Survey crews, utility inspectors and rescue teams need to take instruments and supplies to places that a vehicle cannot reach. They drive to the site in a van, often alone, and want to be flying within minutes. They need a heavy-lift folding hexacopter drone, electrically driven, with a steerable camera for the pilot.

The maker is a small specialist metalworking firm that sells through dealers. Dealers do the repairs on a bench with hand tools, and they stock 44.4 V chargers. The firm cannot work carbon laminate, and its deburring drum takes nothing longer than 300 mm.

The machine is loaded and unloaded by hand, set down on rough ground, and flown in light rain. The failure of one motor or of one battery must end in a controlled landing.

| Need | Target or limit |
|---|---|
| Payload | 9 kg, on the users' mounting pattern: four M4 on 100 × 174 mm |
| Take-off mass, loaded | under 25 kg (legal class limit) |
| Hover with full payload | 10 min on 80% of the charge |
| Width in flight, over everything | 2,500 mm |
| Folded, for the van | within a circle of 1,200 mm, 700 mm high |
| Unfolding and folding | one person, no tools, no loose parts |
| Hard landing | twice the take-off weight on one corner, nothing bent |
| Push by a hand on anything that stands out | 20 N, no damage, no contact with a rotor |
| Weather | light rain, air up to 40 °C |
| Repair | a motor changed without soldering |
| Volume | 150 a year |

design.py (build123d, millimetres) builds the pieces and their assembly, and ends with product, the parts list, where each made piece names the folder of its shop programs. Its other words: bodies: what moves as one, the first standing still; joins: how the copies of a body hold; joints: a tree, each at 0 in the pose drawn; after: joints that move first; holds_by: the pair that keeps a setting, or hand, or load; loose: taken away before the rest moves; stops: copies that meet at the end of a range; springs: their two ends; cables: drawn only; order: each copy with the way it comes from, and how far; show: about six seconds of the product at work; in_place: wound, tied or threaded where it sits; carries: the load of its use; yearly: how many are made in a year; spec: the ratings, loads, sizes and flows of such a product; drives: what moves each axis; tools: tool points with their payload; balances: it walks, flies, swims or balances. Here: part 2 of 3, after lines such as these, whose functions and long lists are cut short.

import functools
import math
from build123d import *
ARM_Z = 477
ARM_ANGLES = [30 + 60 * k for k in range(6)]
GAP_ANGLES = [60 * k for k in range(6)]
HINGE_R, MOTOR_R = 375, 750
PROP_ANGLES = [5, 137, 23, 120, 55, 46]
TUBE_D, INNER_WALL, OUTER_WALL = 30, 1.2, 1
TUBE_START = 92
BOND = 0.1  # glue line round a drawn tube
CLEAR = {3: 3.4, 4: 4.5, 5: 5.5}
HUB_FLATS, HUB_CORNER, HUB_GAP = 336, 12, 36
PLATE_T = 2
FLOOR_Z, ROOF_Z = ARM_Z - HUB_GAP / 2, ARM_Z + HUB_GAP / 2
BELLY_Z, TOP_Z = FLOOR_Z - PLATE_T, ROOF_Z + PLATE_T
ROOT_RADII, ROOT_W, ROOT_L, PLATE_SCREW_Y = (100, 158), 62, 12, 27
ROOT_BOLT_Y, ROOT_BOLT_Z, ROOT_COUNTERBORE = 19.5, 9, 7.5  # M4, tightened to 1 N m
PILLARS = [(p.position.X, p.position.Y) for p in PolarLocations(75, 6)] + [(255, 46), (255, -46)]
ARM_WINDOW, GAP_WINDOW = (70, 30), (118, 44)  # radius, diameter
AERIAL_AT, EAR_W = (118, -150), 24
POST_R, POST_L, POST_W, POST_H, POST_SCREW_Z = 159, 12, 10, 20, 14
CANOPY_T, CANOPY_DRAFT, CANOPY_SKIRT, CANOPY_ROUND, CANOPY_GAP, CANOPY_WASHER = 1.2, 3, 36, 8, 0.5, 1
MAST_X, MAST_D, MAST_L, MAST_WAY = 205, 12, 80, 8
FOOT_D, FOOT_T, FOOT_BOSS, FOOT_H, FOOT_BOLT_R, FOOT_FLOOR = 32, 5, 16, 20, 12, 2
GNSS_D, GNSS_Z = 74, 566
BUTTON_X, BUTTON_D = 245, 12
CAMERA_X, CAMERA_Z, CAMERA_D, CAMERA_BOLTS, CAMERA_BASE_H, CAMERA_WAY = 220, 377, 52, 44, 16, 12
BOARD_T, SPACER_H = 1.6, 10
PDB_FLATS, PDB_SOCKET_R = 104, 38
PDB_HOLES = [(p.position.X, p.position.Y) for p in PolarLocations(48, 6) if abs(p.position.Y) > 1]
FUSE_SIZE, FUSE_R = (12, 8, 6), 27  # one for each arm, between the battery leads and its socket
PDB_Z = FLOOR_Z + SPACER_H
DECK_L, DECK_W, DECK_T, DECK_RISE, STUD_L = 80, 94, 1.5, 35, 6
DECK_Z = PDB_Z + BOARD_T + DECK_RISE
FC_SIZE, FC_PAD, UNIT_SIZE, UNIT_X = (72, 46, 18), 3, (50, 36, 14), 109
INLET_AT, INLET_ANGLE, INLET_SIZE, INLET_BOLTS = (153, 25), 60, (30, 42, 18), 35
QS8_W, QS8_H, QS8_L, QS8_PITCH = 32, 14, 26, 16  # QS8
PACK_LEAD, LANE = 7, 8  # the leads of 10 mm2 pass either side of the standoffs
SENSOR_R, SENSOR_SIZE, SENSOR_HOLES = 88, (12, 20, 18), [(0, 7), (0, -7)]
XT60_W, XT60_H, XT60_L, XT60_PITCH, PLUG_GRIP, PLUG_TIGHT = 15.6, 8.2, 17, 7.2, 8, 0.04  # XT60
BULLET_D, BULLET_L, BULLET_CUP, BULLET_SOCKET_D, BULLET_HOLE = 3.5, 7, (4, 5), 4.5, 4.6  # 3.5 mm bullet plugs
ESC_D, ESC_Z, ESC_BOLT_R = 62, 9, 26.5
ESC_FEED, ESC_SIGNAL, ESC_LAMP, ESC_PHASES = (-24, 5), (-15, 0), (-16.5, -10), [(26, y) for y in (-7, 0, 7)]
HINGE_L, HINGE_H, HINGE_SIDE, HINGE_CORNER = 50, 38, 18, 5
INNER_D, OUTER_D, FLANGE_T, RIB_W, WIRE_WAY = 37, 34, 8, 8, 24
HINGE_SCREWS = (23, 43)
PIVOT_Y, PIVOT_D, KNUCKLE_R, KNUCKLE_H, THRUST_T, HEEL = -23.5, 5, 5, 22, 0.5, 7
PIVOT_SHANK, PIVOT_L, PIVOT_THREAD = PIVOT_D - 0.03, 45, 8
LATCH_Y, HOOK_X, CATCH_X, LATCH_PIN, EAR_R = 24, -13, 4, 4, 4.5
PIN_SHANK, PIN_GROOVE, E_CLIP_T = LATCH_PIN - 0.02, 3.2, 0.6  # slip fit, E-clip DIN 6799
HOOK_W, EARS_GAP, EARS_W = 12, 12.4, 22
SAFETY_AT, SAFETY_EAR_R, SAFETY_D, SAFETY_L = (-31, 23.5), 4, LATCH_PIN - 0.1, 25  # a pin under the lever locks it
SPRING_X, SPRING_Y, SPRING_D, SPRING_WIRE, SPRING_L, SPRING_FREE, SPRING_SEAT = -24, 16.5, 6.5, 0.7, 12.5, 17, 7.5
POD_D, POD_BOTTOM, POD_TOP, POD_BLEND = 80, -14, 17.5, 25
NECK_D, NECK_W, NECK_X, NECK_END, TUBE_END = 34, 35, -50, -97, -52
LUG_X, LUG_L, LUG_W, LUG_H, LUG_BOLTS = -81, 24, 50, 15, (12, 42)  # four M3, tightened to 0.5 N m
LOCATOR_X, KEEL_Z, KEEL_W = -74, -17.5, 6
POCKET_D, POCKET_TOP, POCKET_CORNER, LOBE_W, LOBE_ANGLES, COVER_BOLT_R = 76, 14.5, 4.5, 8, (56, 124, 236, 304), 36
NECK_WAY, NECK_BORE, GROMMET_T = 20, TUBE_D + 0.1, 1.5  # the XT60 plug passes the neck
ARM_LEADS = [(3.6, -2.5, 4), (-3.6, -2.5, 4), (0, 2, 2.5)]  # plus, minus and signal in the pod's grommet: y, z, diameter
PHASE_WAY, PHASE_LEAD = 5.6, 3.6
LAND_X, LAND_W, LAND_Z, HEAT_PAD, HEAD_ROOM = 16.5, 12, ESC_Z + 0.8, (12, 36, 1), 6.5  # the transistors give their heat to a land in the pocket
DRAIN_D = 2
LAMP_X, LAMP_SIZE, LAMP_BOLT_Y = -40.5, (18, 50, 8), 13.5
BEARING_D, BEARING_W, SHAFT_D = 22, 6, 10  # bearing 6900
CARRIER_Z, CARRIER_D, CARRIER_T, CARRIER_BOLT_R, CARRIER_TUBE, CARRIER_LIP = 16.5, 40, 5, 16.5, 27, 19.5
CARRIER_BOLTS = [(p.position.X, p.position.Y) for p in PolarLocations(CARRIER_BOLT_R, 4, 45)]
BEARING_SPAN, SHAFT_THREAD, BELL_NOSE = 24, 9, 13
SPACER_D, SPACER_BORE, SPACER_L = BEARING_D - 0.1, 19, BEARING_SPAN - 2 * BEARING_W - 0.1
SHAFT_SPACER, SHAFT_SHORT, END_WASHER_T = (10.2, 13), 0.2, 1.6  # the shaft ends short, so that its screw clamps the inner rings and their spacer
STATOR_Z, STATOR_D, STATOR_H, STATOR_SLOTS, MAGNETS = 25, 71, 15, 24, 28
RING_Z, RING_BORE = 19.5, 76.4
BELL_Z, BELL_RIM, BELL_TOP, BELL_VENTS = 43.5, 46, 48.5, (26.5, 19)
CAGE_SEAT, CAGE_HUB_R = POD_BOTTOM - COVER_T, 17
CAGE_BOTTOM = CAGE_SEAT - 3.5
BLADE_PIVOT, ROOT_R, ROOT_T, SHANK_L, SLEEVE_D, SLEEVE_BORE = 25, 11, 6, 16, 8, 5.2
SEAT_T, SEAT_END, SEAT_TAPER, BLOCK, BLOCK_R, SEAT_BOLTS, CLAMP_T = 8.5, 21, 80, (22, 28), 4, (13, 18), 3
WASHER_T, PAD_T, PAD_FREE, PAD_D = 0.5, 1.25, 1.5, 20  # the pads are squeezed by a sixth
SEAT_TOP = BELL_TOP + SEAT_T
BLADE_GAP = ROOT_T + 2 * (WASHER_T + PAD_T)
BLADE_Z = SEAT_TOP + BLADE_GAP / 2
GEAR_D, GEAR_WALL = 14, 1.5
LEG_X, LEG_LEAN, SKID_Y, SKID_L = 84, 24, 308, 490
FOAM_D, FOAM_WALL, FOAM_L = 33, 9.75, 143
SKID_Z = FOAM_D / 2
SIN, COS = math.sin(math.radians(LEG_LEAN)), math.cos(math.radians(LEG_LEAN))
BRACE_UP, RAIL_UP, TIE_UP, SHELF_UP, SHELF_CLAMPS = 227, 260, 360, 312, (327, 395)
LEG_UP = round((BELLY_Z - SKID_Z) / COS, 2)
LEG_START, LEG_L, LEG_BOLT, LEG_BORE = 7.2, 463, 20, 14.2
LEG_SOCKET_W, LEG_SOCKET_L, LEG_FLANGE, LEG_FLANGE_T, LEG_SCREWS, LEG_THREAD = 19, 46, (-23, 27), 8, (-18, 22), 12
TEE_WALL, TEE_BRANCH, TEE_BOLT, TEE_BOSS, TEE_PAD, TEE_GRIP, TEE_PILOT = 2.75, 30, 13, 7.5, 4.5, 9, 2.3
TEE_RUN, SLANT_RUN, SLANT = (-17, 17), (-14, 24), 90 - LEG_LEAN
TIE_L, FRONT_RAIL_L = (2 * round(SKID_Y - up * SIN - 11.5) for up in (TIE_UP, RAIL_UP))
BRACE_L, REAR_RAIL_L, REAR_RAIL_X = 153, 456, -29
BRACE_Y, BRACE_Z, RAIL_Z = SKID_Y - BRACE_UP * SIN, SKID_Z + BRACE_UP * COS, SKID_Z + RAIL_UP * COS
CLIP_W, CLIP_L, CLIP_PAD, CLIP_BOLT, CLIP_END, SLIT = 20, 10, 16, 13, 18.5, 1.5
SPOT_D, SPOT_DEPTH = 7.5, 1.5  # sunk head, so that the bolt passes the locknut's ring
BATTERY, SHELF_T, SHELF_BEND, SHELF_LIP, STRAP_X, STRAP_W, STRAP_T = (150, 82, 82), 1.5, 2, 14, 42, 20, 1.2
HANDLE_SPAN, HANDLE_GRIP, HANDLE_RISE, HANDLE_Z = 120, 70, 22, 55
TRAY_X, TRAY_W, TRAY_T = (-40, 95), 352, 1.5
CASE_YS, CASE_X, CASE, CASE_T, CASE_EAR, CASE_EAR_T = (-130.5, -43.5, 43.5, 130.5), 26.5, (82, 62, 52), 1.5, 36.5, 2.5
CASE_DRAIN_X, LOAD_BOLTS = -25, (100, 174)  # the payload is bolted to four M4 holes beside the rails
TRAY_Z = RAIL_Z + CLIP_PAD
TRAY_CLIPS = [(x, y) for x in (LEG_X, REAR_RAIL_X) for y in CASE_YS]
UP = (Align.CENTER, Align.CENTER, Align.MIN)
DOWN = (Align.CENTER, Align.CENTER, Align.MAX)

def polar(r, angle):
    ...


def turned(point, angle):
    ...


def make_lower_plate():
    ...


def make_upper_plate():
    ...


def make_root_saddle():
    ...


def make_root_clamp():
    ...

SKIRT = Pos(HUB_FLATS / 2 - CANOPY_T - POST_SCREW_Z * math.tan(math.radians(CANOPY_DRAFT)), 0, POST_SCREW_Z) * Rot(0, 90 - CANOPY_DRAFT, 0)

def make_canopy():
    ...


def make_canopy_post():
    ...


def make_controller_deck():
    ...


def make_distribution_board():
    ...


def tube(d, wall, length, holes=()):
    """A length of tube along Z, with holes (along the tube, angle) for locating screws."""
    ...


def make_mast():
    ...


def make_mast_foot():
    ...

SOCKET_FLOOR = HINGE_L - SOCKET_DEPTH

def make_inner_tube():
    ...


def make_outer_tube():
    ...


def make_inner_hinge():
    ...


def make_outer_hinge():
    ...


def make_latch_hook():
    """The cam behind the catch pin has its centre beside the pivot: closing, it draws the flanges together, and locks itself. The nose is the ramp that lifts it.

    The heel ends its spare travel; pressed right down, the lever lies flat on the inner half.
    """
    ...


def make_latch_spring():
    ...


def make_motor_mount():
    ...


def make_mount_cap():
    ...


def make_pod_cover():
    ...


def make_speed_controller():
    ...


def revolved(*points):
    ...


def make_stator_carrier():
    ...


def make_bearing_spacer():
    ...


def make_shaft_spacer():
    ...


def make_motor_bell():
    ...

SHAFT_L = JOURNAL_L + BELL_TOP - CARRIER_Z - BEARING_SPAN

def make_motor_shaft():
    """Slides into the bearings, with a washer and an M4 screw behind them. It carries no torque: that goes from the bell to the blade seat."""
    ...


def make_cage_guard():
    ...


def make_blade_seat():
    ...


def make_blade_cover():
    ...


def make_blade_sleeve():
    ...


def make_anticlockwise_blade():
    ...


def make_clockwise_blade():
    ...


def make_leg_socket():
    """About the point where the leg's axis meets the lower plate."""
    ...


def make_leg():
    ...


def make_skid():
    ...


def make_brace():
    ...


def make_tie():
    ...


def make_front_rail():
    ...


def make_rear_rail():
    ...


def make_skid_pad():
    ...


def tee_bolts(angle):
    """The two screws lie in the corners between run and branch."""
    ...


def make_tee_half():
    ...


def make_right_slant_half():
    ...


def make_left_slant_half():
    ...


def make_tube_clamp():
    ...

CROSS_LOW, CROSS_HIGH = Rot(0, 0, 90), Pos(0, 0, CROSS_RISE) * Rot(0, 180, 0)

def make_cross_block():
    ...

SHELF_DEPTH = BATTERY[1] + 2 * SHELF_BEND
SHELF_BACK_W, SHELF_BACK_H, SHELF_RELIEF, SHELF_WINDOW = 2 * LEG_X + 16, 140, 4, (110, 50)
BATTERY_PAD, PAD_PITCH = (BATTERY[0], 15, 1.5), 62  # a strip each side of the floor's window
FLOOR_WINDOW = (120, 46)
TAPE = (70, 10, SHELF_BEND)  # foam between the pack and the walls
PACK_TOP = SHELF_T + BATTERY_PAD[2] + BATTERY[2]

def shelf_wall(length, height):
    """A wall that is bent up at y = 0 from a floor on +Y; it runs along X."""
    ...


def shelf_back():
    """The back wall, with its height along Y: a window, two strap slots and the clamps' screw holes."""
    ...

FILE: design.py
def make_battery_shelf():
    """The floor's underside is z = 0; the back wall's outer face is y = 0."""
    w, d, y = BATTERY[0], BATTERY[1], SHELF_T + SHELF_BEND
    back, lip, side = shelf_wall(w - 2 * SHELF_RELIEF, y + SHELF_RELIEF), shelf_wall(w - 2 * SHELF_RELIEF, SHELF_LIP), shelf_wall(d - 2 * SHELF_RELIEF, SHELF_LIP)
    with BuildPart() as shelf:
        with Locations((0, y, 0)):
            Box(w, d, SHELF_T, align=(Align.CENTER, Align.MIN, Align.MIN))
            add(back)
        with Locations(Pos(0, y + d, 0) * Rot(0, 0, 180)):
            add(lip)
        with Locations([Pos(s * w / 2, y + d / 2, 0) * Rot(0, 0, s * 90) for s in (1, -1)]):
            add(side)
        extrude(Plane.XZ * shelf_back(), -SHELF_T)
        with BuildSketch():
            with Locations((0, y + d / 2)):
                RectangleRounded(*FLOOR_WINDOW, 10)
        extrude(amount=SHELF_T, mode=Mode.SUBTRACT)
    return shelf.part


def make_equipment_tray():
    with BuildPart() as tray:
        with BuildSketch() as plan:
            with Locations((TRAY_X[0], 0)):
                Rectangle(TRAY_X[1] - TRAY_X[0], TRAY_W - 60, align=(Align.MIN, Align.CENTER))
                Rectangle(TRAY_X[1] - TRAY_X[0] - 28, TRAY_W, align=(Align.MIN, Align.CENTER))
            fillet(plan.vertices(), 6)
            with Locations(TRAY_CLIPS):
                Circle(CLEAR[4] / 2, mode=Mode.SUBTRACT)
            with Locations((CASE_X, 0)), GridLocations(*LOAD_BOLTS, 2, 2):
                Circle(CLEAR[4] / 2, mode=Mode.SUBTRACT)
            with Locations([(CASE_X, y) for y in CASE_YS]), GridLocations(0, 2 * CASE_EAR, 1, 2):
                Circle(CLEAR[3] / 2, mode=Mode.SUBTRACT)
            with Locations([(CASE_X, (a + b) / 2) for a, b in zip(CASE_YS, CASE_YS[1:])]), GridLocations(54, 0, 2, 1):
                SlotOverall(32, 12, mode=Mode.SUBTRACT)
        extrude(amount=TRAY_T)
    return tray.part


def case_body(inset):
    with BuildPart() as body:
        with BuildSketch():
            RectangleRounded(CASE[0] - 2 * inset, CASE[1] - 2 * inset, 8 - inset)
        with BuildSketch(Plane.XY.offset(inset - CASE[2])):
            RectangleRounded(CASE[0] - 2 * inset - 4, CASE[1] - 2 * inset - 4, 6 - inset)
        loft()
        fillet(body.edges().group_by(Axis.Z)[0], 4 - inset)
    return body.part


def make_instrument_case():  # a drained tub, with the tray for its lid
    outside, inside = case_body(0), case_body(CASE_T)
    with BuildPart() as case:
        add(outside)
        with BuildSketch():
            SlotCenterToCenter(2 * CASE_EAR, 10, rotation=90)
            with GridLocations(0, 2 * CASE_EAR, 1, 2):
                Circle(CLEAR[3] / 2, mode=Mode.SUBTRACT)
        extrude(amount=-CASE_EAR_T)
        add(inside, mode=Mode.SUBTRACT)
        with Locations((CASE_DRAIN_X, 0)):
            Hole(DRAIN_D / 2)
    return case.part


# ---------------------------------------------------------------- Bought parts
def make_screw(d, length, button=False, shank=None):
    """ISO 4762, or ISO 7380 with a button head; a close-tolerance bolt has a ground shank."""
    with BuildPart() as screw:
        if button:
            high = 0.55 * d
            revolve(revolved((0, 0), (0.95 * d, 0), (0.95 * d, 0.15 * high), (0.87 * d, 0.4 * high), (0.39 * d, high), (0, high)), Axis.Z)
        else:
            high = d
            Cylinder({3: 5.5, 4: 7, 5: 8.5}[d] / 2, d, align=UP)
        Cylinder((shank or d) / 2, length, align=DOWN)
        with BuildSketch(Plane.XY.offset(high)):
            RegularPolygon({3: 2.5, 4: 3, 5: 4}[d] / 2 - 0.25 * button, 6, major_radius=False)
        extrude(amount=-0.55 * high, mode=Mode.SUBTRACT)
    return screw.part


def make_tapping_screw():
    with BuildPart() as screw:
        revolve(revolved((0, -13), (0.3, -13), (1.45, -10.7), (1.45, 0), (2.75, 0), (2.75, 1.4), (1.8, 2.4), (0, 2.4)), Axis.Z)
    return screw.part


def make_nut(d):
    """ISO 10511; M5 is the higher locknut ISO 7040, M6 the thin nut ISO 4035, and M12 the arming button's panel nut."""
    flats, body, high = {3: (5.5, 2.4, 4), 4: (7, 3.2, 5), 5: (8, 4.7, 6.2), 6: (10, 3.2, 3.2), 12: (14, 2, 2)}[d]
    with BuildPart() as nut:
        with BuildSketch():
            RegularPolygon(flats / 2, 6, major_radius=False)
        extrude(amount=body)
        Cylinder(0.47 * flats, high, align=UP)
        Hole(d / 2)
    return nut.part


def make_wing_nut():
    with BuildPart() as nut:
        Cone(4, 3.2, 5.2, align=UP)
        with BuildSketch(Plane.XZ):
            Polygon((3, 1.9), (3.7, 1.9), (7.8, 5.2), (10, 9.2), (6.8, 10.4), (3, 5.2), align=None)
            mirror(about=Plane.YZ)
        extrude(amount=0.8, both=True)
        Hole(2)
    return nut.part


def make_ring(bore, d, high):
    return tube(d, (d - bore) / 2, high)


def make_latch_pin():
    """The head lies under z = 0; the groove for the E-clip is just beyond the ears."""
    r, groove, land = PIN_SHANK / 2, PIN_GROOVE / 2, EARS_W + E_CLIP_T + 0.1
    profile = revolved((0, -1.5), (2.7, -1.5), (3, -1.2), (3, 0), (r, 0), (r, EARS_W + 0.05), (groove, EARS_W + 0.05), (groove, land), (r, land), (r, land + 1), (r - 0.4, land + 1.4), (0, land + 1.4))
    with BuildPart() as pin:
        revolve(profile, Axis.Z)
    return pin.part


def make_e_clip():
    """DIN 6799, open toward +X."""
    with BuildPart() as clip:
        with BuildSketch():
            Circle(3.5)
            Circle(PIN_GROOVE / 2, mode=Mode.SUBTRACT)
            Rectangle(4, 2.7, align=(Align.MIN, Align.CENTER), mode=Mode.SUBTRACT)
        extrude(amount=E_CLIP_T)
    return clip.part


def make_safety_pin():
    """The knob stands on z = 0."""
    r = SAFETY_D / 2
    profile = revolved((0, -SAFETY_L), (r - 0.5, -SAFETY_L), (r, 0.5 - SAFETY_L), (r, 0), (3, 0), (3, 1), (2, 1.5), (2, 3.5), (4, 4.5), (4, 5.5), (0, 6))
    with BuildPart() as pin:
        revolve(profile, Axis.Z)
    return pin.part


def make_standoff(length, stud=0):
    with BuildPart() as pillar:
        with BuildSketch():
            RegularPolygon(2.75, 6, major_radius=False)
        extrude(amount=length)
        with Locations((0, 0, length)):
            Hole(1.5, 8 if stud else length)
        if stud:
            Cylinder(1.5, stud, align=DOWN)
    return pillar.part


def make_box(size, corner=2, holes=(), hole_d=3):
    """A cased unit that stands on z = 0."""
    with BuildPart() as unit:
        with BuildSketch():
            RectangleRounded(size[0], size[1], corner)
        extrude(amount=size[2])
        if holes:
            with Locations(list(holes)):
                Hole(hole_d / 2)
    return unit.part


def make_current_sensor():
    """A pack's plus lead runs through its window, along X."""
    body = make_box(SENSOR_SIZE, 1, SENSOR_HOLES)
    with BuildPart() as sensor:
        add(body)
        with Locations((0, 0, SENSOR_SIZE[2] / 2)):
            Cylinder(PACK_LEAD / 2 + 1, SENSOR_SIZE[0], rotation=(0, 90, 0), mode=Mode.SUBTRACT)
    return sensor.part


def make_phase_plug():
    """The solder cup stands on z = 0; the sprung pin points down."""
    with BuildPart() as plug:
        Cylinder(BULLET_D / 2 + PLUG_TIGHT / 2, BULLET_L, align=DOWN)
        chamfer(plug.edges().sort_by(Axis.Z)[0], 0.5)
        Cylinder(BULLET_CUP[0] / 2, BULLET_CUP[1], align=UP)
    return plug.part


def make_socket(size, face, holes=()):
    """A keyed two-pole socket that opens toward +X; face is the connector's width and height."""
    body = make_box(size, 1, holes)
    with BuildPart() as socket:
        add(body)
        extrude(Pos(size[0] / 2, 0, size[2] / 2) * plug_nose(face), -PLUG_GRIP, mode=Mode.SUBTRACT)
    return socket.part


def plug_nose(face, tight=0):
    with BuildSketch(Plane.YZ) as nose:
        Rectangle(face[0] - 2 + tight, face[1] - 2 + tight)
        chamfer(nose.vertices().group_by(Axis.X)[0], 1.8)
    return nose.sketch


def make_plug(size, face, length):
    """The plug for a socket of that size, in the socket's frame."""
    with BuildPart() as plug:
        with Locations((size[0] / 2, 0, size[2] / 2)):
            Box(length, *face, align=(Align.MIN, Align.CENTER, Align.CENTER))
        extrude(Pos(size[0] / 2, 0, size[2] / 2) * plug_nose(face, PLUG_TIGHT), 0.5 - PLUG_GRIP)
    return plug.part


def make_stator():
    with BuildPart() as stator:
        with BuildSketch():
            Circle(STATOR_D / 2)
            Circle(STATOR_D / 2 - 1.5, mode=Mode.SUBTRACT)
            with PolarLocations(STATOR_D / 2, STATOR_SLOTS, 180 / STATOR_SLOTS):
                Rectangle(6, 2, mode=Mode.SUBTRACT)
            Circle(22)
            Circle(CARRIER_TUBE / 2 + 0.03, mode=Mode.SUBTRACT)
        extrude(amount=STATOR_H)
        with Locations((0, 0, STATOR_H / 2)), PolarLocations(27.8, STATOR_SLOTS):
            Box(12.6, 5.2, STATOR_H + 5)
    return stator.part


def make_magnet_ring():
    with BuildPart() as ring:
        with BuildSketch():
            Circle(POD_D / 2)
            Circle(RING_BORE / 2, mode=Mode.SUBTRACT)
        extrude(amount=BELL_RIM - RING_Z)
        with Locations((0, 0, STATOR_Z + STATOR_H / 2 - RING_Z)), PolarLocations(STATOR_D / 2 + 0.5, MAGNETS):
            Box(2.4, 6.6, STATOR_H + 1, align=(Align.MIN, Align.CENTER, Align.CENTER))
    return ring.part


def make_battery():
    """With its carrying loop of webbing on the outer face; the straps pass under it."""
    face = BATTERY[1] / 2
    with BuildPart() as pack:
        Box(*BATTERY, align=UP)
        fillet(pack.edges(), 5)
        with BuildSketch(Plane.XY.offset(HANDLE_Z)) as loop:
            Polygon((-HANDLE_SPAN / 2, face - 2 * STRAP_T), (HANDLE_SPAN / 2, face - 2 * STRAP_T), (HANDLE_GRIP / 2, face + HANDLE_RISE), (-HANDLE_GRIP / 2, face + HANDLE_RISE), align=None)
            fillet(loop.vertices().group_by(Axis.Y)[-1], HANDLE_RISE)
            offset(amount=-STRAP_T, mode=Mode.SUBTRACT)
        extrude(amount=STRAP_W)
    return pack.part


def make_battery_strap():
    """Round the pack and its shelf, in the shelf's frame."""
    depth = SHELF_DEPTH + 2 * SHELF_T
    loop = [(0, 0), (depth, 0), (depth, SHELF_LIP), (depth - SHELF_T - SHELF_BEND, PACK_TOP), (0, PACK_TOP)]
    with BuildPart() as strap:
        with BuildSketch(Plane.YZ):
            inside = Polygon(*loop, align=None)
            offset(amount=STRAP_T)
            add(inside, mode=Mode.SUBTRACT)
        extrude(amount=STRAP_W / 2, both=True)
    return strap.part


def make_plug_for(bore, flange_d, length, ways=()):
    """A soft plug that is 0.4 larger than its bore; with ways (y, x, diameter) for cables it is a grommet."""
    with BuildPart() as plug:
        Cylinder(flange_d / 2, GROMMET_T, align=UP)
        Cylinder(bore / 2 + 0.2, length, align=DOWN)
        for y, x, d in ways:
            with Locations((x, y)):
                Hole(d / 2)
    return plug.part


def make_satellite_antenna():
    top = TOP_Z + FOOT_FLOOR + MAST_L - GNSS_Z
    profile = revolved((MAST_D / 2 + BOND, 0), (12, 0), (GNSS_D / 2 - 3, 12), (GNSS_D / 2, 14), (GNSS_D / 2, 21), (GNSS_D / 2 - 5, 25), (0, 27), (0, top), (MAST_D / 2 + BOND, top))
    with BuildPart() as puck:
        revolve(profile, Axis.Z)
    return puck.part


def make_blade_antenna():
    with BuildPart() as antenna:
        Cylinder(3, 7, align=DOWN)
        Cylinder(5.5, 3, align=UP)
        with BuildSketch(Plane.XY.offset(3)):
            SlotOverall(21, 7)
        extrude(amount=92)
    return antenna.part


def make_arming_button():
    with BuildPart() as button:
        revolve(revolved((0, -14), (BUTTON_D / 2, -14), (BUTTON_D / 2, 0), (7.5, 0), (7, 2), (4.5, 2), (4.5, 4), (0, 4.5)), Axis.Z)
        with Locations((0, 0, -14)):
            Box(6, 0.6, 5.1, align=DOWN)
    return button.part


def make_gimbal_base():
    with BuildPart() as base:
        with BuildSketch():
            RectangleRounded(CAMERA_BOLTS + 10, CAMERA_BOLTS + 10, 5)
            with GridLocations(CAMERA_BOLTS, CAMERA_BOLTS, 2, 2):
                Circle(1.5, mode=Mode.SUBTRACT)
        extrude(amount=-7)
        Cylinder(19, CAMERA_BASE_H, align=DOWN)
        Cylinder(5, CAMERA_BASE_H + 8, align=DOWN)
    return base.part


def make_gimbal_yoke():
    """About the camera's centre."""
    top = BELLY_Z - CAMERA_BASE_H - CAMERA_Z - 0.1
    with BuildPart() as yoke:
        with Locations((0, 0, top)):
            Cylinder(18, 20, align=DOWN)
            Cylinder(5.05, 8, align=DOWN, mode=Mode.SUBTRACT)
        with BuildSketch(Plane.XZ):
            with Locations((0, (top - 26) / 2)):
                SlotCenterToCenter(top - 26, 24, rotation=90)
        extrude(amount=CAMERA_D / 2 + 3, both=True)
        Cylinder(CAMERA_D / 2 + 5, CAMERA_D - 7.8, rotation=(90, 0, 0), mode=Mode.SUBTRACT)
        Cylinder(4.05, 2 * CAMERA_D, rotation=(90, 0, 0), mode=Mode.SUBTRACT)
    return yoke.part


def make_camera():
    with BuildPart() as ball:
        Sphere(CAMERA_D / 2)
        Box(CAMERA_D, CAMERA_D - 8, CAMERA_D, mode=Mode.INTERSECT)
        Cylinder(4, CAMERA_D + 6, rotation=(90, 0, 0))
        Cylinder(11, CAMERA_D / 2 + 1, rotation=(0, 90, 0), align=UP)
        with Locations((CAMERA_D / 2 - 0.5, 0, 0)):
            Cylinder(9, 3, rotation=(0, 90, 0), align=UP, mode=Mode.SUBTRACT)
    return ball.part


# ---------------------------------------------------------------- Places
FLIP, ALONG_X = Rot(180, 0, 0), Rot(0, 90, 0)
ARMS = [Pos(0, 0, ARM_Z) * Rot(0, 0, a) for a in ARM_ANGLES]
HINGES = [arm * Pos(HINGE_R, 0, 0) for arm in ARMS]
PODS = [arm * Pos(MOTOR_R, 0, 0) for arm in ARMS]
ROTORS = [Pos(pod.position) * Rot(0, 0, a) for pod, a in zip(PODS, PROP_ANGLES)]
BLADES = [rotor * Rot(0, 0, a) * Pos(BLADE_PIVOT, 0, BLADE_Z) for rotor in ROTORS for a in (0, 180)]
ROOTS = [arm * Pos(r, 0, 0) for arm in ARMS for r in ROOT_RADII]
GAPS = [Pos(0, 0, TOP_Z) * Rot(0, 0, a) for a in GAP_ANGLES]
SIDES = [Rot(0, 0, a) * Pos(0, SKID_Y, SKID_Z) * Rot(LEG_LEAN, 0, 0) for a in (0, 180)]  # z up the legs, y outward
LEGS = [side * Pos(x, 0, 0) for side in SIDES for x in (LEG_X, -LEG_X)]
LEG_TOPS = [leg * Pos(0, 0, LEG_UP) * Rot(-LEG_LEAN, 0, 0) for leg in LEGS]
LEG_BOLTS = [leg * Pos(0, 0, LEG_START + LEG_L - LEG_BOLT) * ALONG_X for leg in LEGS]
TEES = [leg * Rot(90, 0, 0) for leg in LEGS] + [leg * Pos(0, 0, BRACE_UP) * Rot(0, 180 * (k % 2), 0) * Rot(90, 0, 90) for k, leg in enumerate(LEGS)]
SLANTS = [LEGS[k] * Pos(0, 0, up) * Plane((0, 0, 0), (0, 0, 1), (1, 0, 0)).location for k, up in ((0, RAIL_UP), (3, RAIL_UP), (1, TIE_UP), (2, TIE_UP))]
TEE_SCREWS = [tee * Rot(0, a, 0) * Pos(*tee_bolts(90)[0]) for tee in TEES for a in (0, 180)] + [tee * Pos(*p) for tee in SLANTS for p in tee_bolts(SLANT)]
CROSSES = [Pos(REAR_RAIL_X, s * BRACE_Y, BRACE_Z) for s in (1, -1)]
CLIPS = [Pos(x, y, RAIL_Z) * Rot(0, 0, 180 * (x < 0)) for x, y in TRAY_CLIPS] + [leg * Pos(0, 0, up) * Rot(-90, 0, 180 * (k % 2)) for k, leg in enumerate(LEGS) for up in SHELF_CLAMPS]
PINCHES = [place * Pos(0, 0, -CLIP_BOLT) * ALONG_X for place in CLIPS + [c * end for c in CROSSES for end in (CROSS_LOW, CROSS_HIGH)]]
SHELVES = [side * Pos(0, CLIP_PAD, SHELF_UP) for side in SIDES]
PACKS = [shelf * Pos(0, SHELF_T + SHELF_DEPTH / 2, PACK_TOP - BATTERY[2]) for shelf in SHELVES]
TAPES = [*[Pos(s * (SHELF_WINDOW[0] / 2 + TAPE[1]), SHELF_T, PACK_TOP / 2) * Rot(-90, 0, 90) for s in (1, -1)],
         *[Pos(0, SHELF_T + SHELF_DEPTH / 2, SHELF_LIP - TAPE[1] / 2) * Rot(0, 0, a) * Pos(0, side / 2 + SHELF_BEND) * Rot(90, 0, 0) for a, side in ((0, BATTERY[1]), (90, BATTERY[0]), (-90, BATTERY[0]))]]
CASE_EARS = [Pos(CASE_X, y + s * CASE_EAR, TRAY_Z) for y in CASE_YS for s in (1, -1)]
INLETS = [Rot(0, 0, INLET_ANGLE + a) * Pos(*INLET_AT, ROOF_Z - INLET_SIZE[2]) for a in (0, 180)]
INLET_HOLES = [(-5, s * INLET_BOLTS / 2) for s in (1, -1)]
SENSORS = [Rot(0, 0, INLET_ANGLE + a) * Pos(SENSOR_R, LANE, ROOF_Z - SENSOR_SIZE[2]) for a in (0, 180)]
OUTLETS = [Rot(0, 0, a) * Pos(PDB_SOCKET_R + XT60_L / 2 - 2, 0, PDB_Z + BOARD_T) for a in ARM_ANGLES]
FUSES = [Rot(0, 0, a) * Pos(FUSE_R, 0, PDB_Z + BOARD_T) for a in ARM_ANGLES]
AERIALS = [Rot(0, 0, a) * Pos(*AERIAL_AT, TOP_Z) for a in (0, 180)]
MAST_BOLTS = [Pos(MAST_X, 0, TOP_Z) * Pos(*polar(FOOT_BOLT_R, a)) for a in (0, 120, 240)]
CAMERA = Pos(CAMERA_X, 0, CAMERA_Z)
TAIL = Pos(9 - HUB_FLATS / 2, 0, FLOOR_Z)
LATCH_PINS = [Pos(x, LATCH_Y, -EARS_W / 2) for x in (HOOK_X, CATCH_X)]
PLUG_Z, FC_Z = ESC_Z + 1.5, DECK_Z + DECK_T + FC_PAD
LAMP_HOLES = [(0, s * LAMP_BOLT_Y) for s in (1, -1)]


def grid(dx, dy):
    return [Pos(a * dx / 2, b * dy / 2) for a in (1, -1) for b in (1, -1)]


def copies(part, places, *inner):
    """A copy at each place, or at each of the inner places within each place."""
    return [place * spot * part for place in places for spot in inner or [Pos()]]


if __name__ == "__main__":
    cap, button, nut = functools.cache(make_screw), functools.cache(lambda d, length: make_screw(d, length, True)), functools.cache(make_nut)
    pillars, boards = [Pos(x, y, FLOOR_Z) for x, y in PILLARS], [Pos(*p, FLOOR_Z) for p in PDB_HOLES]
    under, ends = Pos(0, 0, -PLATE_T) * FLIP, (Rot(0, 90, 0), Rot(0, -90, 0))
    tube_plug = make_plug_for(GEAR_D - 2 * GEAR_WALL, GEAR_D, 10)
    latch_pin, e_clip = make_latch_pin(), Pos(0, 0, EARS_W + 0.075) * Rot(0, 0, -90) * make_e_clip()
    upper = Pos(0, 0, CARRIER_Z + BEARING_SPAN - BEARING_W)
    bearings = (upper * Pos(0, 0, -SPACER_L - BEARING_W), upper)
    assembly = Compound(children=[
        Pos(0, 0, BELLY_Z) * make_lower_plate(),  # Lower plate-1
        Pos(0, 0, ROOF_Z) * make_upper_plate(),  # Upper plate-1
        *copies(make_root_saddle(), ROOTS),  # Root saddle
        *copies(make_root_clamp(), ROOTS, FLIP),  # Root clamp
        *copies(cap(4, 16), ROOTS, *[Pos(0, s * ROOT_BOLT_Y, ROOT_BOLT_Z) for s in (1, -1)]),  # Root bolt
        *copies(button(4, 8), ROOTS, *[Pos(0, s * PLATE_SCREW_Y, BELLY_Z - ARM_Z) * FLIP for s in (1, -1)]),  # Floor screw
        *copies(button(3, 8), ROOTS[::2], Pos(0, 0, BELLY_Z - ARM_Z) * FLIP),  # Root locating screw
        *copies(button(4, 8), ROOTS, *[Pos(0, s * PLATE_SCREW_Y, TOP_Z - ARM_Z) for s in (1, -1)]),  # Roof screw
        *copies(make_standoff(HUB_GAP), pillars),  # Hub standoff
        *copies(button(3, 8), pillars, under, Pos(0, 0, HUB_GAP + PLATE_T)),  # Standoff screw
        Pos(0, 0, TOP_Z) * make_canopy(),  # Canopy-1
        *copies(make_canopy_post(), GAPS, Pos(POST_R, 0, 0)),  # Canopy post
        *copies(button(3, 8), GAPS, Pos(POST_R, 0, 0) * under),  # Post screw
        *copies(make_ring(3.2, 7, CANOPY_WASHER), GAPS, SKIRT * Pos(0, 0, CANOPY_T)),  # Canopy washer
        *copies(button(3, 8), GAPS, SKIRT * Pos(0, 0, CANOPY_T + CANOPY_WASHER)),  # Canopy screw
        *copies(make_standoff(SPACER_H), boards),  # Board standoff
        *copies(button(3, 6), boards, under),  # Board foot screw
        *copies(make_standoff(DECK_RISE, STUD_L), boards, Pos(0, 0, SPACER_H + BOARD_T)),  # Deck standoff
        *copies(button(3, 6), boards, Pos(0, 0, DECK_Z + DECK_T - FLOOR_Z)),  # Deck screw
        Pos(0, 0, PDB_Z) * make_distribution_board(),  # Distribution board-1
        *copies(make_socket((XT60_L, XT60_W, XT60_H), (XT60_W, XT60_H)), OUTLETS),  # Arm socket
        *copies(make_plug((XT60_L, XT60_W, XT60_H), (XT60_W, XT60_H), 10), OUTLETS),  # Arm plug
        *copies(make_box(FUSE_SIZE, 1), FUSES),  # Arm fuse
        *copies(make_socket(INLET_SIZE, (QS8_W, QS8_H), INLET_HOLES), INLETS),  # Battery socket
        *copies(button(3, 8), INLETS, *[Pos(*p, INLET_SIZE[2] + PLATE_T) for p in INLET_HOLES]),  # Socket screw
        *copies(make_plug(INLET_SIZE, (QS8_W, QS8_H), QS8_L), INLETS),  # Battery plug
        *copies(make_current_sensor(), SENSORS),  # Current sensor
        *copies(button(3, 8), SENSORS, *[Pos(*p, SENSOR_SIZE[2] + PLATE_T) for p in SENSOR_HOLES]),  # Sensor screw
        Pos(0, 0, DECK_Z) * make_controller_deck(),  # Controller deck-1
        Pos(0, 0, DECK_Z + DECK_T) * make_box((*FC_SIZE[:2], FC_PAD), 4),  # Damping pad-1
        Pos(0, 0, FC_Z) * make_box(FC_SIZE, 4),  # Flight controller-1
        Pos(UNIT_X, 0, TOP_Z) * make_box(UNIT_SIZE),  # Power module-1
        Pos(-UNIT_X, 0, TOP_Z) * make_box(UNIT_SIZE),  # Radio-1
        TAIL * make_box((12, 30, 12)),  # Tail light-1
        Pos(BUTTON_X, 0, TOP_Z) * make_arming_button(),  # Arming button-1
        Pos(BUTTON_X, 0, ROOF_Z) * FLIP * nut(BUTTON_D),  # Button nut-1
        Pos(MAST_X, 0, TOP_Z) * make_mast_foot(),  # Mast foot-1
        *copies(cap(3, 12), MAST_BOLTS, Pos(0, 0, FOOT_T)),  # Mast screw
        *copies(nut(3), MAST_BOLTS, under),  # Mast nut
        Pos(MAST_X, 0, ROOF_Z) * FLIP * make_plug_for(MAST_WAY, 12, PLATE_T + FOOT_FLOOR, [(0, 0, 6)]),  # Mast grommet-1
        Pos(CAMERA_X, 0, FLOOR_Z) * make_plug_for(CAMERA_WAY, 16, PLATE_T, [(0, 0, 9)]),  # Camera grommet-1
        Pos(MAST_X, 0, TOP_Z + FOOT_FLOOR) * make_mast(),  # Mast-1
        Pos(MAST_X, 0, GNSS_Z) * make_satellite_antenna(),  # Satellite antenna-1
        *copies(make_blade_antenna(), AERIALS),  # Blade antenna
        *copies(nut(6), AERIALS, under),  # Antenna nut
        Pos(CAMERA_X, 0, BELLY_Z) * make_gimbal_base(),  # Gimbal base-1
        CAMERA * make_gimbal_yoke(),  # Gimbal yoke-1
        CAMERA * make_camera(),  # Camera-1
        *copies(button(3, 8), [Pos(CAMERA_X, 0, FLOOR_Z)], *grid(CAMERA_BOLTS, CAMERA_BOLTS)),  # Gimbal screw

        *copies(make_inner_tube(), ARMS, Pos(TUBE_START, 0, 0) * Rot(0, 90, -90)),  # Inner tube
        *copies(make_outer_tube(), HINGES, Pos(SOCKET_FLOOR, 0, 0) * Rot(0, 90, -90)),  # Outer tube
        *copies(make_plug_for(TUBE_D - 2 * INNER_WALL, TUBE_D, 6, [(0, 0, WIRE_WAY)]), ARMS, Pos(TUBE_START, 0, 0) * ends[1]),  # Arm grommet
        *copies(make_plug_for(NECK_WAY, TUBE_D - 0.5, 12, ARM_LEADS), PODS, Pos(TUBE_END, 0, 0) * ends[1]),  # Pod grommet
        *copies(make_inner_hinge(), HINGES),  # Inner hinge
        *copies(make_outer_hinge(), HINGES),  # Outer hinge
        *copies(cap(3, 4), HINGES, *[Pos(-x, -HINGE_SIDE, 0) * Rot(90, 0, 0) for x in HINGE_SCREWS]),  # Inner socket screw
        *copies(cap(3, 4), HINGES, *[Pos(x, -HINGE_SIDE, 0) * Rot(90, 0, 0) for x in HINGE_SCREWS]),  # Outer socket screw
        *copies(make_screw(PIVOT_D, PIVOT_L, True, PIVOT_SHANK), HINGES, Pos(0, PIVOT_Y, HINGE_H / 2)),  # Pivot pin
        *copies(nut(PIVOT_D), HINGES, Pos(0, PIVOT_Y, -HINGE_H / 2) * FLIP),  # Pivot nut
        *copies(make_ring(5.2, 9.5, THRUST_T), HINGES, Pos(0, PIVOT_Y, KNUCKLE_H / 2), Pos(0, PIVOT_Y, -KNUCKLE_H / 2) * FLIP),  # Thrust washer
        *copies(make_latch_hook(), HINGES),  # Latch hook
        *copies(latch_pin, HINGES, LATCH_PINS[0]),  # Hook pin
        *copies(e_clip, HINGES, LATCH_PINS[0]),  # Hook pin clip
        *copies(latch_pin, HINGES, LATCH_PINS[1]),  # Catch pin
        *copies(e_clip, HINGES, LATCH_PINS[1]),  # Catch pin clip
        *copies(make_safety_pin(), HINGES, Pos(*SAFETY_AT, EARS_W / 2)),  # Safety pin
        *copies(make_latch_spring(), HINGES, Pos(SPRING_X, SPRING_Y, 0) * Rot(-90, 0, 0)),  # Latch spring

        *copies(make_motor_mount(), PODS),  # Motor mount
        *copies(make_mount_cap(), PODS, Pos(LUG_X, 0, 0)),  # Mount cap
        *copies(cap(3, 14), PODS, *[Pos(LUG_X, 0, LUG_H / 2) * p for p in grid(*LUG_BOLTS)]),  # Cap screw
        *copies(button(3, 4), PODS, Pos(LOCATOR_X, 0, KEEL_Z) * FLIP),  # Pod locating screw
        *copies(make_speed_controller(), PODS, Pos(0, 0, ESC_Z) * FLIP),  # Speed controller
        *copies(make_ring(BULLET_D, BULLET_SOCKET_D, BULLET_L + 1), PODS, *[Pos(*p, ESC_Z + 1) * FLIP for p in ESC_PHASES]),  # Phase socket
        *copies(make_phase_plug(), PODS, *[Pos(*p, PLUG_Z) for p in ESC_PHASES]),  # Phase plug
        *copies(cap(3, 6), PODS, *[Pos(*polar(ESC_BOLT_R, a), ESC_Z - BOARD_T) * FLIP for a in LOBE_ANGLES]),  # Controller screw

        *copies(make_pod_cover(), PODS, Pos(0, 0, CAGE_SEAT)),  # Pod cover
        *copies(button(3, 8), PODS, *[Pos(*polar(COVER_BOLT_R, a), CAGE_SEAT) * FLIP for a in LOBE_ANGLES[1:3]]),  # Cover screw
        *copies(make_cage_guard(), PODS),  # Cage guard
        *copies(button(3, 12), PODS, *[Pos(*polar(COVER_BOLT_R, a), CAGE_BOTTOM) * FLIP for a in LOBE_ANGLES[::3]]),  # Cage screw
        *copies(make_box(LAMP_SIZE, 5, LAMP_HOLES, CLEAR[3]), PODS, Pos(LAMP_X, 0, POD_BOTTOM) * FLIP),  # Navigation light
        *copies(button(3, 14), PODS, *[Pos(LAMP_X, y, POD_BOTTOM - LAMP_SIZE[2]) * FLIP for _, y in LAMP_HOLES]),  # Light screw
        *copies(make_stator_carrier(), PODS, Pos(0, 0, CARRIER_Z)),  # Stator carrier
        *copies(cap(3, 8), PODS, *[Pos(*p, POCKET_TOP) * FLIP for p in CARRIER_BOLTS]),  # Carrier screw
        *copies(make_plug_for(PHASE_WAY, PHASE_WAY + 1.2, POD_TOP - POCKET_TOP, [(0, 0, PHASE_LEAD - 0.1)]), PODS, *[Pos(*p, POCKET_TOP) * FLIP for p in ESC_PHASES]),  # Phase grommet
        *copies(make_box(HEAT_PAD, 1), PODS, Pos(LAND_X, 0, (ESC_Z + LAND_Z - HEAT_PAD[2]) / 2)),  # Heat pad
        *copies(make_stator(), PODS, Pos(0, 0, STATOR_Z)),  # Stator
        *copies(make_ring(13.9, BEARING_D, BEARING_W), PODS, *bearings),  # Bearing outer ring
        *copies(make_ring(SHAFT_D, 13.8, BEARING_W), PODS, *bearings),  # Bearing inner ring
        *copies(make_bearing_spacer(), PODS, upper * Pos(0, 0, -SPACER_L)),  # Bearing spacer
        *copies(make_shaft_spacer(), PODS, upper * Pos(0, 0, -SPACER_L)),  # Shaft spacer
        *copies(make_motor_shaft(), ROTORS, Pos(0, 0, BELL_TOP - SHAFT_L)),  # Motor shaft
        *copies(make_ring(4.3, 12, END_WASHER_T), ROTORS, bearings[0] * FLIP),  # Shaft washer
        *copies(cap(4, 8), ROTORS, bearings[0] * Pos(0, 0, -END_WASHER_T) * FLIP),  # Shaft screw
        *copies(make_motor_bell(), ROTORS),  # Motor bell
        *copies(make_magnet_ring(), ROTORS, Pos(0, 0, RING_Z)),  # Magnet ring

        *copies(make_blade_seat(), ROTORS, Pos(0, 0, BELL_TOP)),  # Blade seat
        *copies(make_blade_cover(), ROTORS, Pos(0, 0, SEAT_TOP + BLADE_GAP)),  # Blade cover
        *copies(cap(3, 25), ROTORS, *[Pos(0, 0, SEAT_TOP + BLADE_GAP + CLAMP_T) * p for p in grid(*SEAT_BOLTS)]),  # Propeller screw
        *copies(make_anticlockwise_blade(), [b for k, b in enumerate(BLADES) if k % 4 < 2]),  # Anticlockwise blade
        *copies(make_clockwise_blade(), [b for k, b in enumerate(BLADES) if k % 4 > 1]),  # Clockwise blade
        *copies(make_blade_sleeve(), BLADES, Pos(0, 0, -BLADE_GAP / 2)),  # Blade sleeve
        *copies(make_ring(SLEEVE_D + 0.2, PAD_D, WASHER_T), BLADES, FLIP * Pos(0, 0, ROOT_T / 2), Pos(0, 0, ROOT_T / 2)),  # Blade washer
        *copies(make_ring(SLEEVE_D + 0.2, PAD_D, PAD_FREE), BLADES, FLIP * Pos(0, 0, ROOT_T / 2 + WASHER_T), Pos(0, 0, ROOT_T / 2 + WASHER_T)),  # Blade pad
        *copies(cap(5, 20), BLADES, Pos(0, 0, BLADE_GAP / 2 + CLAMP_T)),  # Blade screw

        *copies(make_leg_socket(), LEG_TOPS),  # Leg socket
        *copies(cap(4, 10), LEG_TOPS, *[Pos(0, y, PLATE_T) for y in LEG_SCREWS]),  # Leg socket screw
        *copies(make_leg(), LEGS, Pos(0, 0, LEG_START)),  # Leg
        *copies(cap(4, 25), LEG_BOLTS, Pos(0, 0, LEG_SOCKET_W / 2)),  # Leg bolt
        *copies(nut(4), LEG_BOLTS, Pos(0, 0, -LEG_SOCKET_W / 2) * FLIP),  # Leg nut
        *copies(make_skid(), SIDES, Pos(-SKID_L / 2, 0, 0) * ALONG_X),  # Skid
        *copies(make_skid_pad(), SIDES, *[end * Pos(0, 0, SKID_L / 2 - FOAM_L) for end in ends]),  # Skid pad
        *copies(tube_plug, SIDES, *[end * Pos(0, 0, SKID_L / 2) for end in ends]),  # Skid plug
        *copies(make_brace(), SIDES, Pos(-BRACE_L / 2, 0, BRACE_UP) * ALONG_X),  # Brace
        Pos(-LEG_X, TIE_L / 2, SKID_Z + TIE_UP * COS) * Rot(90, 0, 0) * make_tie(),  # Tie-1
        Pos(LEG_X, FRONT_RAIL_L / 2, RAIL_Z) * Rot(90, 0, 0) * make_front_rail(),  # Front rail-1
        Pos(REAR_RAIL_X, REAR_RAIL_L / 2, RAIL_Z) * Rot(90, 0, 0) * make_rear_rail(),  # Rear rail-1
        *copies(tube_plug, [Pos(REAR_RAIL_X, s * REAR_RAIL_L / 2, RAIL_Z) * Rot(-s * 90, 0, 0) for s in (1, -1)]),  # Rail plug
        *copies(make_tee_half(), TEES, Pos(), Rot(0, 180, 0)),  # Tee half
        *copies(make_right_slant_half(), SLANTS),  # Right slant half
        *copies(make_left_slant_half(), SLANTS, FLIP),  # Left slant half
        *copies(make_tapping_screw(), TEE_SCREWS, Pos(0, 0, TEE_PAD)),  # Tee screw
        *copies(make_cross_block(), CROSSES),  # Cross block
        *copies(make_tube_clamp(), CLIPS),  # Tube clamp
        *copies(cap(4, 25), PINCHES, Pos(0, 0, SPOT_DEPTH - CLIP_W / 2) * FLIP),  # Pinch bolt
        *copies(make_ring(4.3, 9, 0.5), PINCHES[:4], Pos(0, 0, CLIP_W / 2)),  # Lock washer
        *copies(make_wing_nut(), PINCHES[:4], Pos(0, 0, CLIP_W / 2 + 0.5) * Rot(0, 0, 90)),  # Wing nut
        *copies(nut(4), PINCHES[4:], Pos(0, 0, CLIP_W / 2)),  # Pinch nut
        *copies(button(4, 8), CLIPS, Pos(0, 0, CLIP_PAD + TRAY_T)),  # Tray screw
        Pos(0, 0, TRAY_Z) * make_equipment_tray(),  # Equipment tray-1
        *copies(make_instrument_case(), [Pos(CASE_X, y, TRAY_Z) for y in CASE_YS]),  # Instrument case
        *copies(button(3, 10), CASE_EARS, Pos(0, 0, TRAY_T)),  # Case screw
        *copies(nut(3), CASE_EARS, Pos(0, 0, -CASE_EAR_T) * FLIP),  # Case nut
        *copies(make_battery_shelf(), SHELVES),  # Battery shelf
        *copies(make_box(BATTERY_PAD), PACKS, *[Pos(0, s * PAD_PITCH / 2) * FLIP for s in (1, -1)]),  # Battery pad
        *copies(make_box(TAPE, 1), SHELVES, *TAPES),  # Shelf tape
        *copies(make_battery(), PACKS),  # Battery
        *copies(make_battery_strap(), SHELVES, Pos(STRAP_X, 0, 0), Pos(-STRAP_X, 0, 0)),  # Battery strap
    ])

# ---------------------------------------------------------------- Product
ALU, STRONG_ALU, BLACK, NYLON = "aluminium 6061-T6", "aluminium 7075-T6", "black anodised", "#141416 plastic"
SIX, Z = range(6), [0, 0, 1]


def made(name, material=ALU, finish=BLACK, **more):
    return {name: {"folder": name.lower().replace(" ", "_"), "material": material, "finish": finish, **more}}


def bought(names, what, finish="blackened steel", **more):
    return {name: {"bought": what, "finish": finish, **more} for name in names.split(", ")}


def tapped(d, points, z0, z1, male=False):
    return [{"male": male, "d": d, "pitch": {3: 0.5, 5: 0.8, 6: 1, 12: 0.75}[d], "from": [x, y, z0], "to": [x, y, z1]} for x, y in points]


def of(name, k, each=1):
    """The names of the k-th set of copies of a piece."""
    return [f"{name}-{k * each + j + 1}" for j in range(each)]


def one(name, k):
    return f"{name}-{k + 1}"


def at(place, *point):
    return [round(v, 3) for v in (place * Pos(*point)).position]


def way(place, *direction):
    return [round(v, 5) for v in (place * Pos(*direction)).position - place.position]


def blade(k):
    return one("Clockwise blade" if k % 4 > 1 else "Anticlockwise blade", k // 4 * 2 + k % 2)


def put(names, direction=(0, 0, 1), travel=60, place=Pos()):
    return {"put": [names] if isinstance(names, str) else names, "from": way(place, *direction), "travel": travel}


def cable(d, colour, place, *points):
    """Each point is (body, place in the frame given, direction)."""
    return {"d": d, "finish": f"{colour} rubber", "through": [[body, at(place, *p), way(place, *to)] for body, p, to in points]}


BELOW, OUT, IN, LEFT, RIGHT = (0, 0, -1), (1, 0, 0), (-1, 0, 0), (0, 1, 0), (0, -1, 0)
OUTER_ARM = {"Outer tube": 1, "Outer hinge": 1, "Outer socket screw": 2, "Catch pin": 1, "Catch pin clip": 1, "Thrust washer": 2, "Motor mount": 1, "Mount cap": 1, "Cap screw": 4, "Speed controller": 1,
             "Controller screw": 4, "Pod cover": 1, "Cover screw": 2, "Cage guard": 1, "Cage screw": 2, "Navigation light": 1, "Light screw": 2, "Stator carrier": 1,
             "Carrier screw": 4, "Stator": 1, "Bearing outer ring": 2, "Bearing spacer": 1, "Pod grommet": 1, "Phase grommet": 3, "Heat pad": 1,
             "Phase plug": 3, "Phase socket": 3, "Pod locating screw": 1}
ROTOR = {"Bearing inner ring": 2, "Shaft spacer": 1, "Motor shaft": 1, "Shaft washer": 1, "Shaft screw": 1, "Motor bell": 1, "Magnet ring": 1, "Blade seat": 1, "Blade cover": 1,
         "Propeller screw": 4, "Blade sleeve": 2, "Blade washer": 4, "Blade pad": 4, "Blade screw": 2}
SPIN = [1 if k % 2 == 0 else -1 for k in SIX]
# For stowing, each blade bar is turned across its arm and both blades are laid back along the tube.
STOW_BLADE = 78
STOW_ROTOR = [(a + 90 - p + 90) % 180 - 90 for a, p in zip(ARM_ANGLES, PROP_ANGLES)]
STOW_WAY = [1 if (p + s - a) % 360 == 90 else -1 for a, p, s in zip(ARM_ANGLES, PROP_ANGLES, STOW_ROTOR)]
STOWED = {**{f"rotor {k + 1}": STOW_ROTOR[k] * SPIN[k] for k in SIX}, **{f"blade {k + 1}": STOW_BLADE * STOW_WAY[k // 2] * (1 - 2 * (k % 2)) for k in range(12)}}


def arm_steps(k):
    pod, hinge, n = PODS[k], HINGES[k], k + 1
    rings = [[one("Bearing outer ring", j), one("Bearing inner ring", j)] for j in (2 * k, 2 * k + 1)]
    return [
        {"group": f"bell {n}", "steps": [put(of("Motor bell", k)), put(of("Motor shaft", k)), put(of("Magnet ring", k), BELOW)]},
        {"group": f"motor {n}", "steps": [put(of("Stator carrier", k)), put(rings[1], BELOW), put(of("Bearing spacer", k), BELOW), put(of("Stator", k)), put(f"@bell {n}"),
                                          put(of("Shaft spacer", k), BELOW), put(rings[0], BELOW), put(of("Shaft washer", k), BELOW), put(of("Shaft screw", k), BELOW)]},
        {"group": f"controller {n}", "steps": [put(of("Speed controller", k)), put(of("Phase socket", k, 3), BELOW)]},
        # The controller comes with its harness, which is led out through the neck; the slit grommet closes round it.
        {"group": f"outer arm {n}", "steps": [
            put(of("Motor mount", k)), put(f"@motor {n}"), put(of("Carrier screw", k, 4), BELOW), *[put(name, BELOW) for name in of("Phase grommet", k, 3)], put(of("Phase plug", k, 3), BELOW),
            put(of("Heat pad", k), BELOW), put(f"@controller {n}", BELOW), put(of("Controller screw", k, 4), BELOW), put(of("Pod grommet", k), IN, 70, pod),
            put(of("Outer tube", k), IN, 70, pod), put(of("Pod locating screw", k), BELOW), put(of("Mount cap", k), Z, 30), put(of("Cap screw", k, 4)),
            put(of("Pod cover", k), BELOW), put(of("Cover screw", k, 2), BELOW), put(of("Cage guard", k), BELOW, 100), put(of("Cage screw", k, 2), BELOW),
            put(of("Navigation light", k), BELOW), put(of("Light screw", k, 2), BELOW),
            put(of("Outer hinge", k), IN, 70, pod), put(of("Outer socket screw", k, 2), RIGHT, 30, pod), put(of("Catch pin", k), BELOW), put(of("Catch pin clip", k), LEFT, 15, hinge),
            put(one("Thrust washer", 2 * k)), put(one("Thrust washer", 2 * k + 1), BELOW)]},
        {"group": f"arm {n}", "steps": [
            put(of("Inner tube", k)), put(of("Arm grommet", k), IN, 20, hinge), put(of("Inner hinge", k), OUT, 70, hinge), put(of("Inner socket screw", k, 2), RIGHT, 30, hinge), put(f"@outer arm {n}", OUT, 40, hinge),
            put(of("Pivot pin", k)), put(of("Pivot nut", k), BELOW), put(of("Latch spring", k), LEFT, 30, hinge), put(of("Latch hook", k), (0.1, 1, 0), 30, hinge),
            put(of("Hook pin", k), BELOW), put(of("Hook pin clip", k), LEFT, 15, hinge), put(of("Safety pin", k))]}]


def every(name, count, start=0, step=1):
    return [one(name, k) for k in range(start, count, step)]


def pinch_steps(*clamps):
    """Bolt and nut of each of these clamps, numbered as PINCHES."""
    steps = []
    for k in clamps:
        nuts = [one("Lock washer", k), one("Wing nut", k)] if k < 4 else [one("Pinch nut", k - 4)]
        steps += [put(one("Pinch bolt", k), BELOW, 30, PINCHES[k]), *[put(name, Z, 15, PINCHES[k]) for name in nuts]]
    return steps


def tee_steps(*tees):
    """Both halves and their screws, numbered as TEES + SLANTS."""
    steps = []
    for k in tees:
        tee, halves = (TEES + SLANTS)[k], of("Tee half", k, 2) if k < len(TEES) else [one(f"{hand} slant half", k - len(TEES)) for hand in ("Right", "Left")]
        steps += [put(halves[0], Z, 25, tee), put(halves[1], BELOW, 25, tee), *[put(one("Tee screw", j), Z, 20, TEE_SCREWS[j]) for j in (2 * k, 2 * k + 1)]]
    return steps


def gear_steps():
    """Each clamp is pinched as soon as it is in its place, and each tube gets its tees at once; the pegs of the slanted tees set the height of tie and front rail."""
    steps = []
    for k, leg in enumerate(LEGS):
        steps += [put(of("Leg", k), BELOW, 60, leg), put(of("Leg bolt", k), OUT, 45, leg), put(of("Leg nut", k), IN, 20, leg)]
        for j in (9 + 2 * k, 8 + 2 * k):
            steps += [put(one("Tube clamp", j), BELOW, 420, leg), *pinch_steps(j)]
    steps += [put("Tie-1", IN), *tee_steps(10, 11),
              {"group": "front rail", "steps": [put("Front rail-1"), put(every("Tube clamp", 4), RIGHT, 400), *pinch_steps(*range(4))]}, put("@front rail", OUT), *tee_steps(8, 9),
              {"group": "rails", "steps": [put("Brace-1"), put("Cross block-1", IN, 90), put("Rear rail-1", RIGHT, 60), put(every("Tube clamp", 8, 4), RIGHT, 400),
                                           put("Cross block-2", RIGHT), put("Brace-2", OUT, 90), put("Rail plug-1", LEFT), put("Rail plug-2", RIGHT),
                                           *pinch_steps(*range(4, 8), *range(16, 20))]}, put("@rails", BELOW, 260), *tee_steps(*range(4, 8))]
    for k in range(2):
        steps += [put(of("Skid", k), BELOW), *tee_steps(2 * k, 2 * k + 1)]
    for k, side in enumerate(SIDES):
        for j, end in enumerate((OUT, IN)):
            steps += [put(one("Skid pad", 2 * k + j), end, 160, side), put(one("Skid plug", 2 * k + j), end, 20, side)]
        steps += [{"group": f"shelf {k + 1}", "steps": [put(of("Battery shelf", k)), put(of("Battery pad", k, 2), Z, 20, side),
                                                        *[put(one("Shelf tape", 5 * k + j), Z, 10, SHELVES[k] * tape) for j, tape in enumerate(TAPES)]]},
                  {"put": [f"@shelf {k + 1}"], "path": [way(side, 0, 12, 0), way(side, 350, 0, 0)]}, put(every("Tray screw", 12 + 4 * k, 8 + 4 * k), LEFT, 20, side)]
    return steps + [{"put": ["Equipment tray-1"], "path": [[0, 0, 12], [300, 0, 0]]}, put(every("Tray screw", 8), Z, 20), put(every("Instrument case", 4), BELOW, 80),
                    put(every("Case screw", 8), Z, 20), put(every("Case nut", 8), BELOW, 20)]


# The leads lie in waves in both tubes (radius, offset): that stores 40 mm, and a full fold takes 30.
# Through the hinge they run in a stiff braided sleeve, which feeds them back into the tubes and keeps them from the flanges
WAVE, WAVE_STEP, WAVE_CLEAR, SLEEVE = 8.5, 40, 82, 10
WAVES = [[(HINGE_R + side * (WAVE_CLEAR + j * WAVE_STEP), -WAVE * (-1) ** j if j else -6) for j in range(count)][::side] for side, count in ((-1, 5), (1, 6))]


def arm_cables(k):
    pod, arm, out, board, end = PODS[k], ARMS[k], f"outer arm {k + 1}", ESC_Z - BOARD_T, MOTOR_R + TUBE_END
    side, plug = 1 if ARM_ANGLES[k] < 180 else -1, (PDB_SOCKET_R + XT60_L + 8, PDB_Z + BOARD_T + XT60_H / 2 - ARM_Z)
    port = (Rot(0, 0, -ARM_ANGLES[k]) * Pos(polar(28, ARM_ANGLES[k])[0], side * FC_SIZE[1] / 2, FC_Z + 9 - ARM_Z)).position
    starts = [[("frame", (plug[0], s * XT60_PITCH / 2, plug[1]), OUT), ("frame", (TUBE_START + 8, s * 2.1, plug[1]), OUT)] for s in (1, -1)]
    starts += [[("frame", tuple(port), (*turned((0, side), -ARM_ANGLES[k]), 0)), ("frame", (ARM_WINDOW[0] + 2, 0, TOP_Z - ARM_Z + 2), (0.4, 0, -1)), ("frame", (TUBE_START + 8, 0, 5), OUT)]]
    ends = [[(out, (MOTOR_R + ESC_FEED[0], s * ESC_FEED[1], board), (0.6, 0, 1))] for s in (1, -1)]
    ends += [[(out, (end + 26, 0, -1), OUT), (out, (MOTOR_R + ESC_SIGNAL[0], 0, board), (0.4, 0, 1))]]
    leads = []
    for (y, z, d), colour, first, last in zip(ARM_LEADS, ("red", "black", "white"), starts, ends):
        waves = [(body, (r, offset + 0.6 * y, 0.7 * z), OUT) for body, crests in zip(("frame", out), WAVES) for r, offset in crests]
        leads.append(cable(d, colour, arm, *first, *waves, (out, (end - 4, y, z), OUT), (out, (end + 12, y, z), OUT), *last))
    leads.append(cable(SLEEVE, "black", arm, ("frame", (*WAVES[0][-1], 0), OUT), (out, (*WAVES[1][0], 0), OUT)))
    leads += [cable(PHASE_LEAD, colour, pod, (out, (*p, PLUG_Z + BULLET_CUP[1]), Z), (out, (*p, STATOR_Z - 1), Z)) for p, colour in zip(ESC_PHASES, ("blue", "yellow", "orange"))]
    return leads + [cable(1.6, "black", pod, (out, (-33, -5, POD_BOTTOM), (0.6, -0.4, 1)), (out, (*ESC_LAMP, board), Z))]
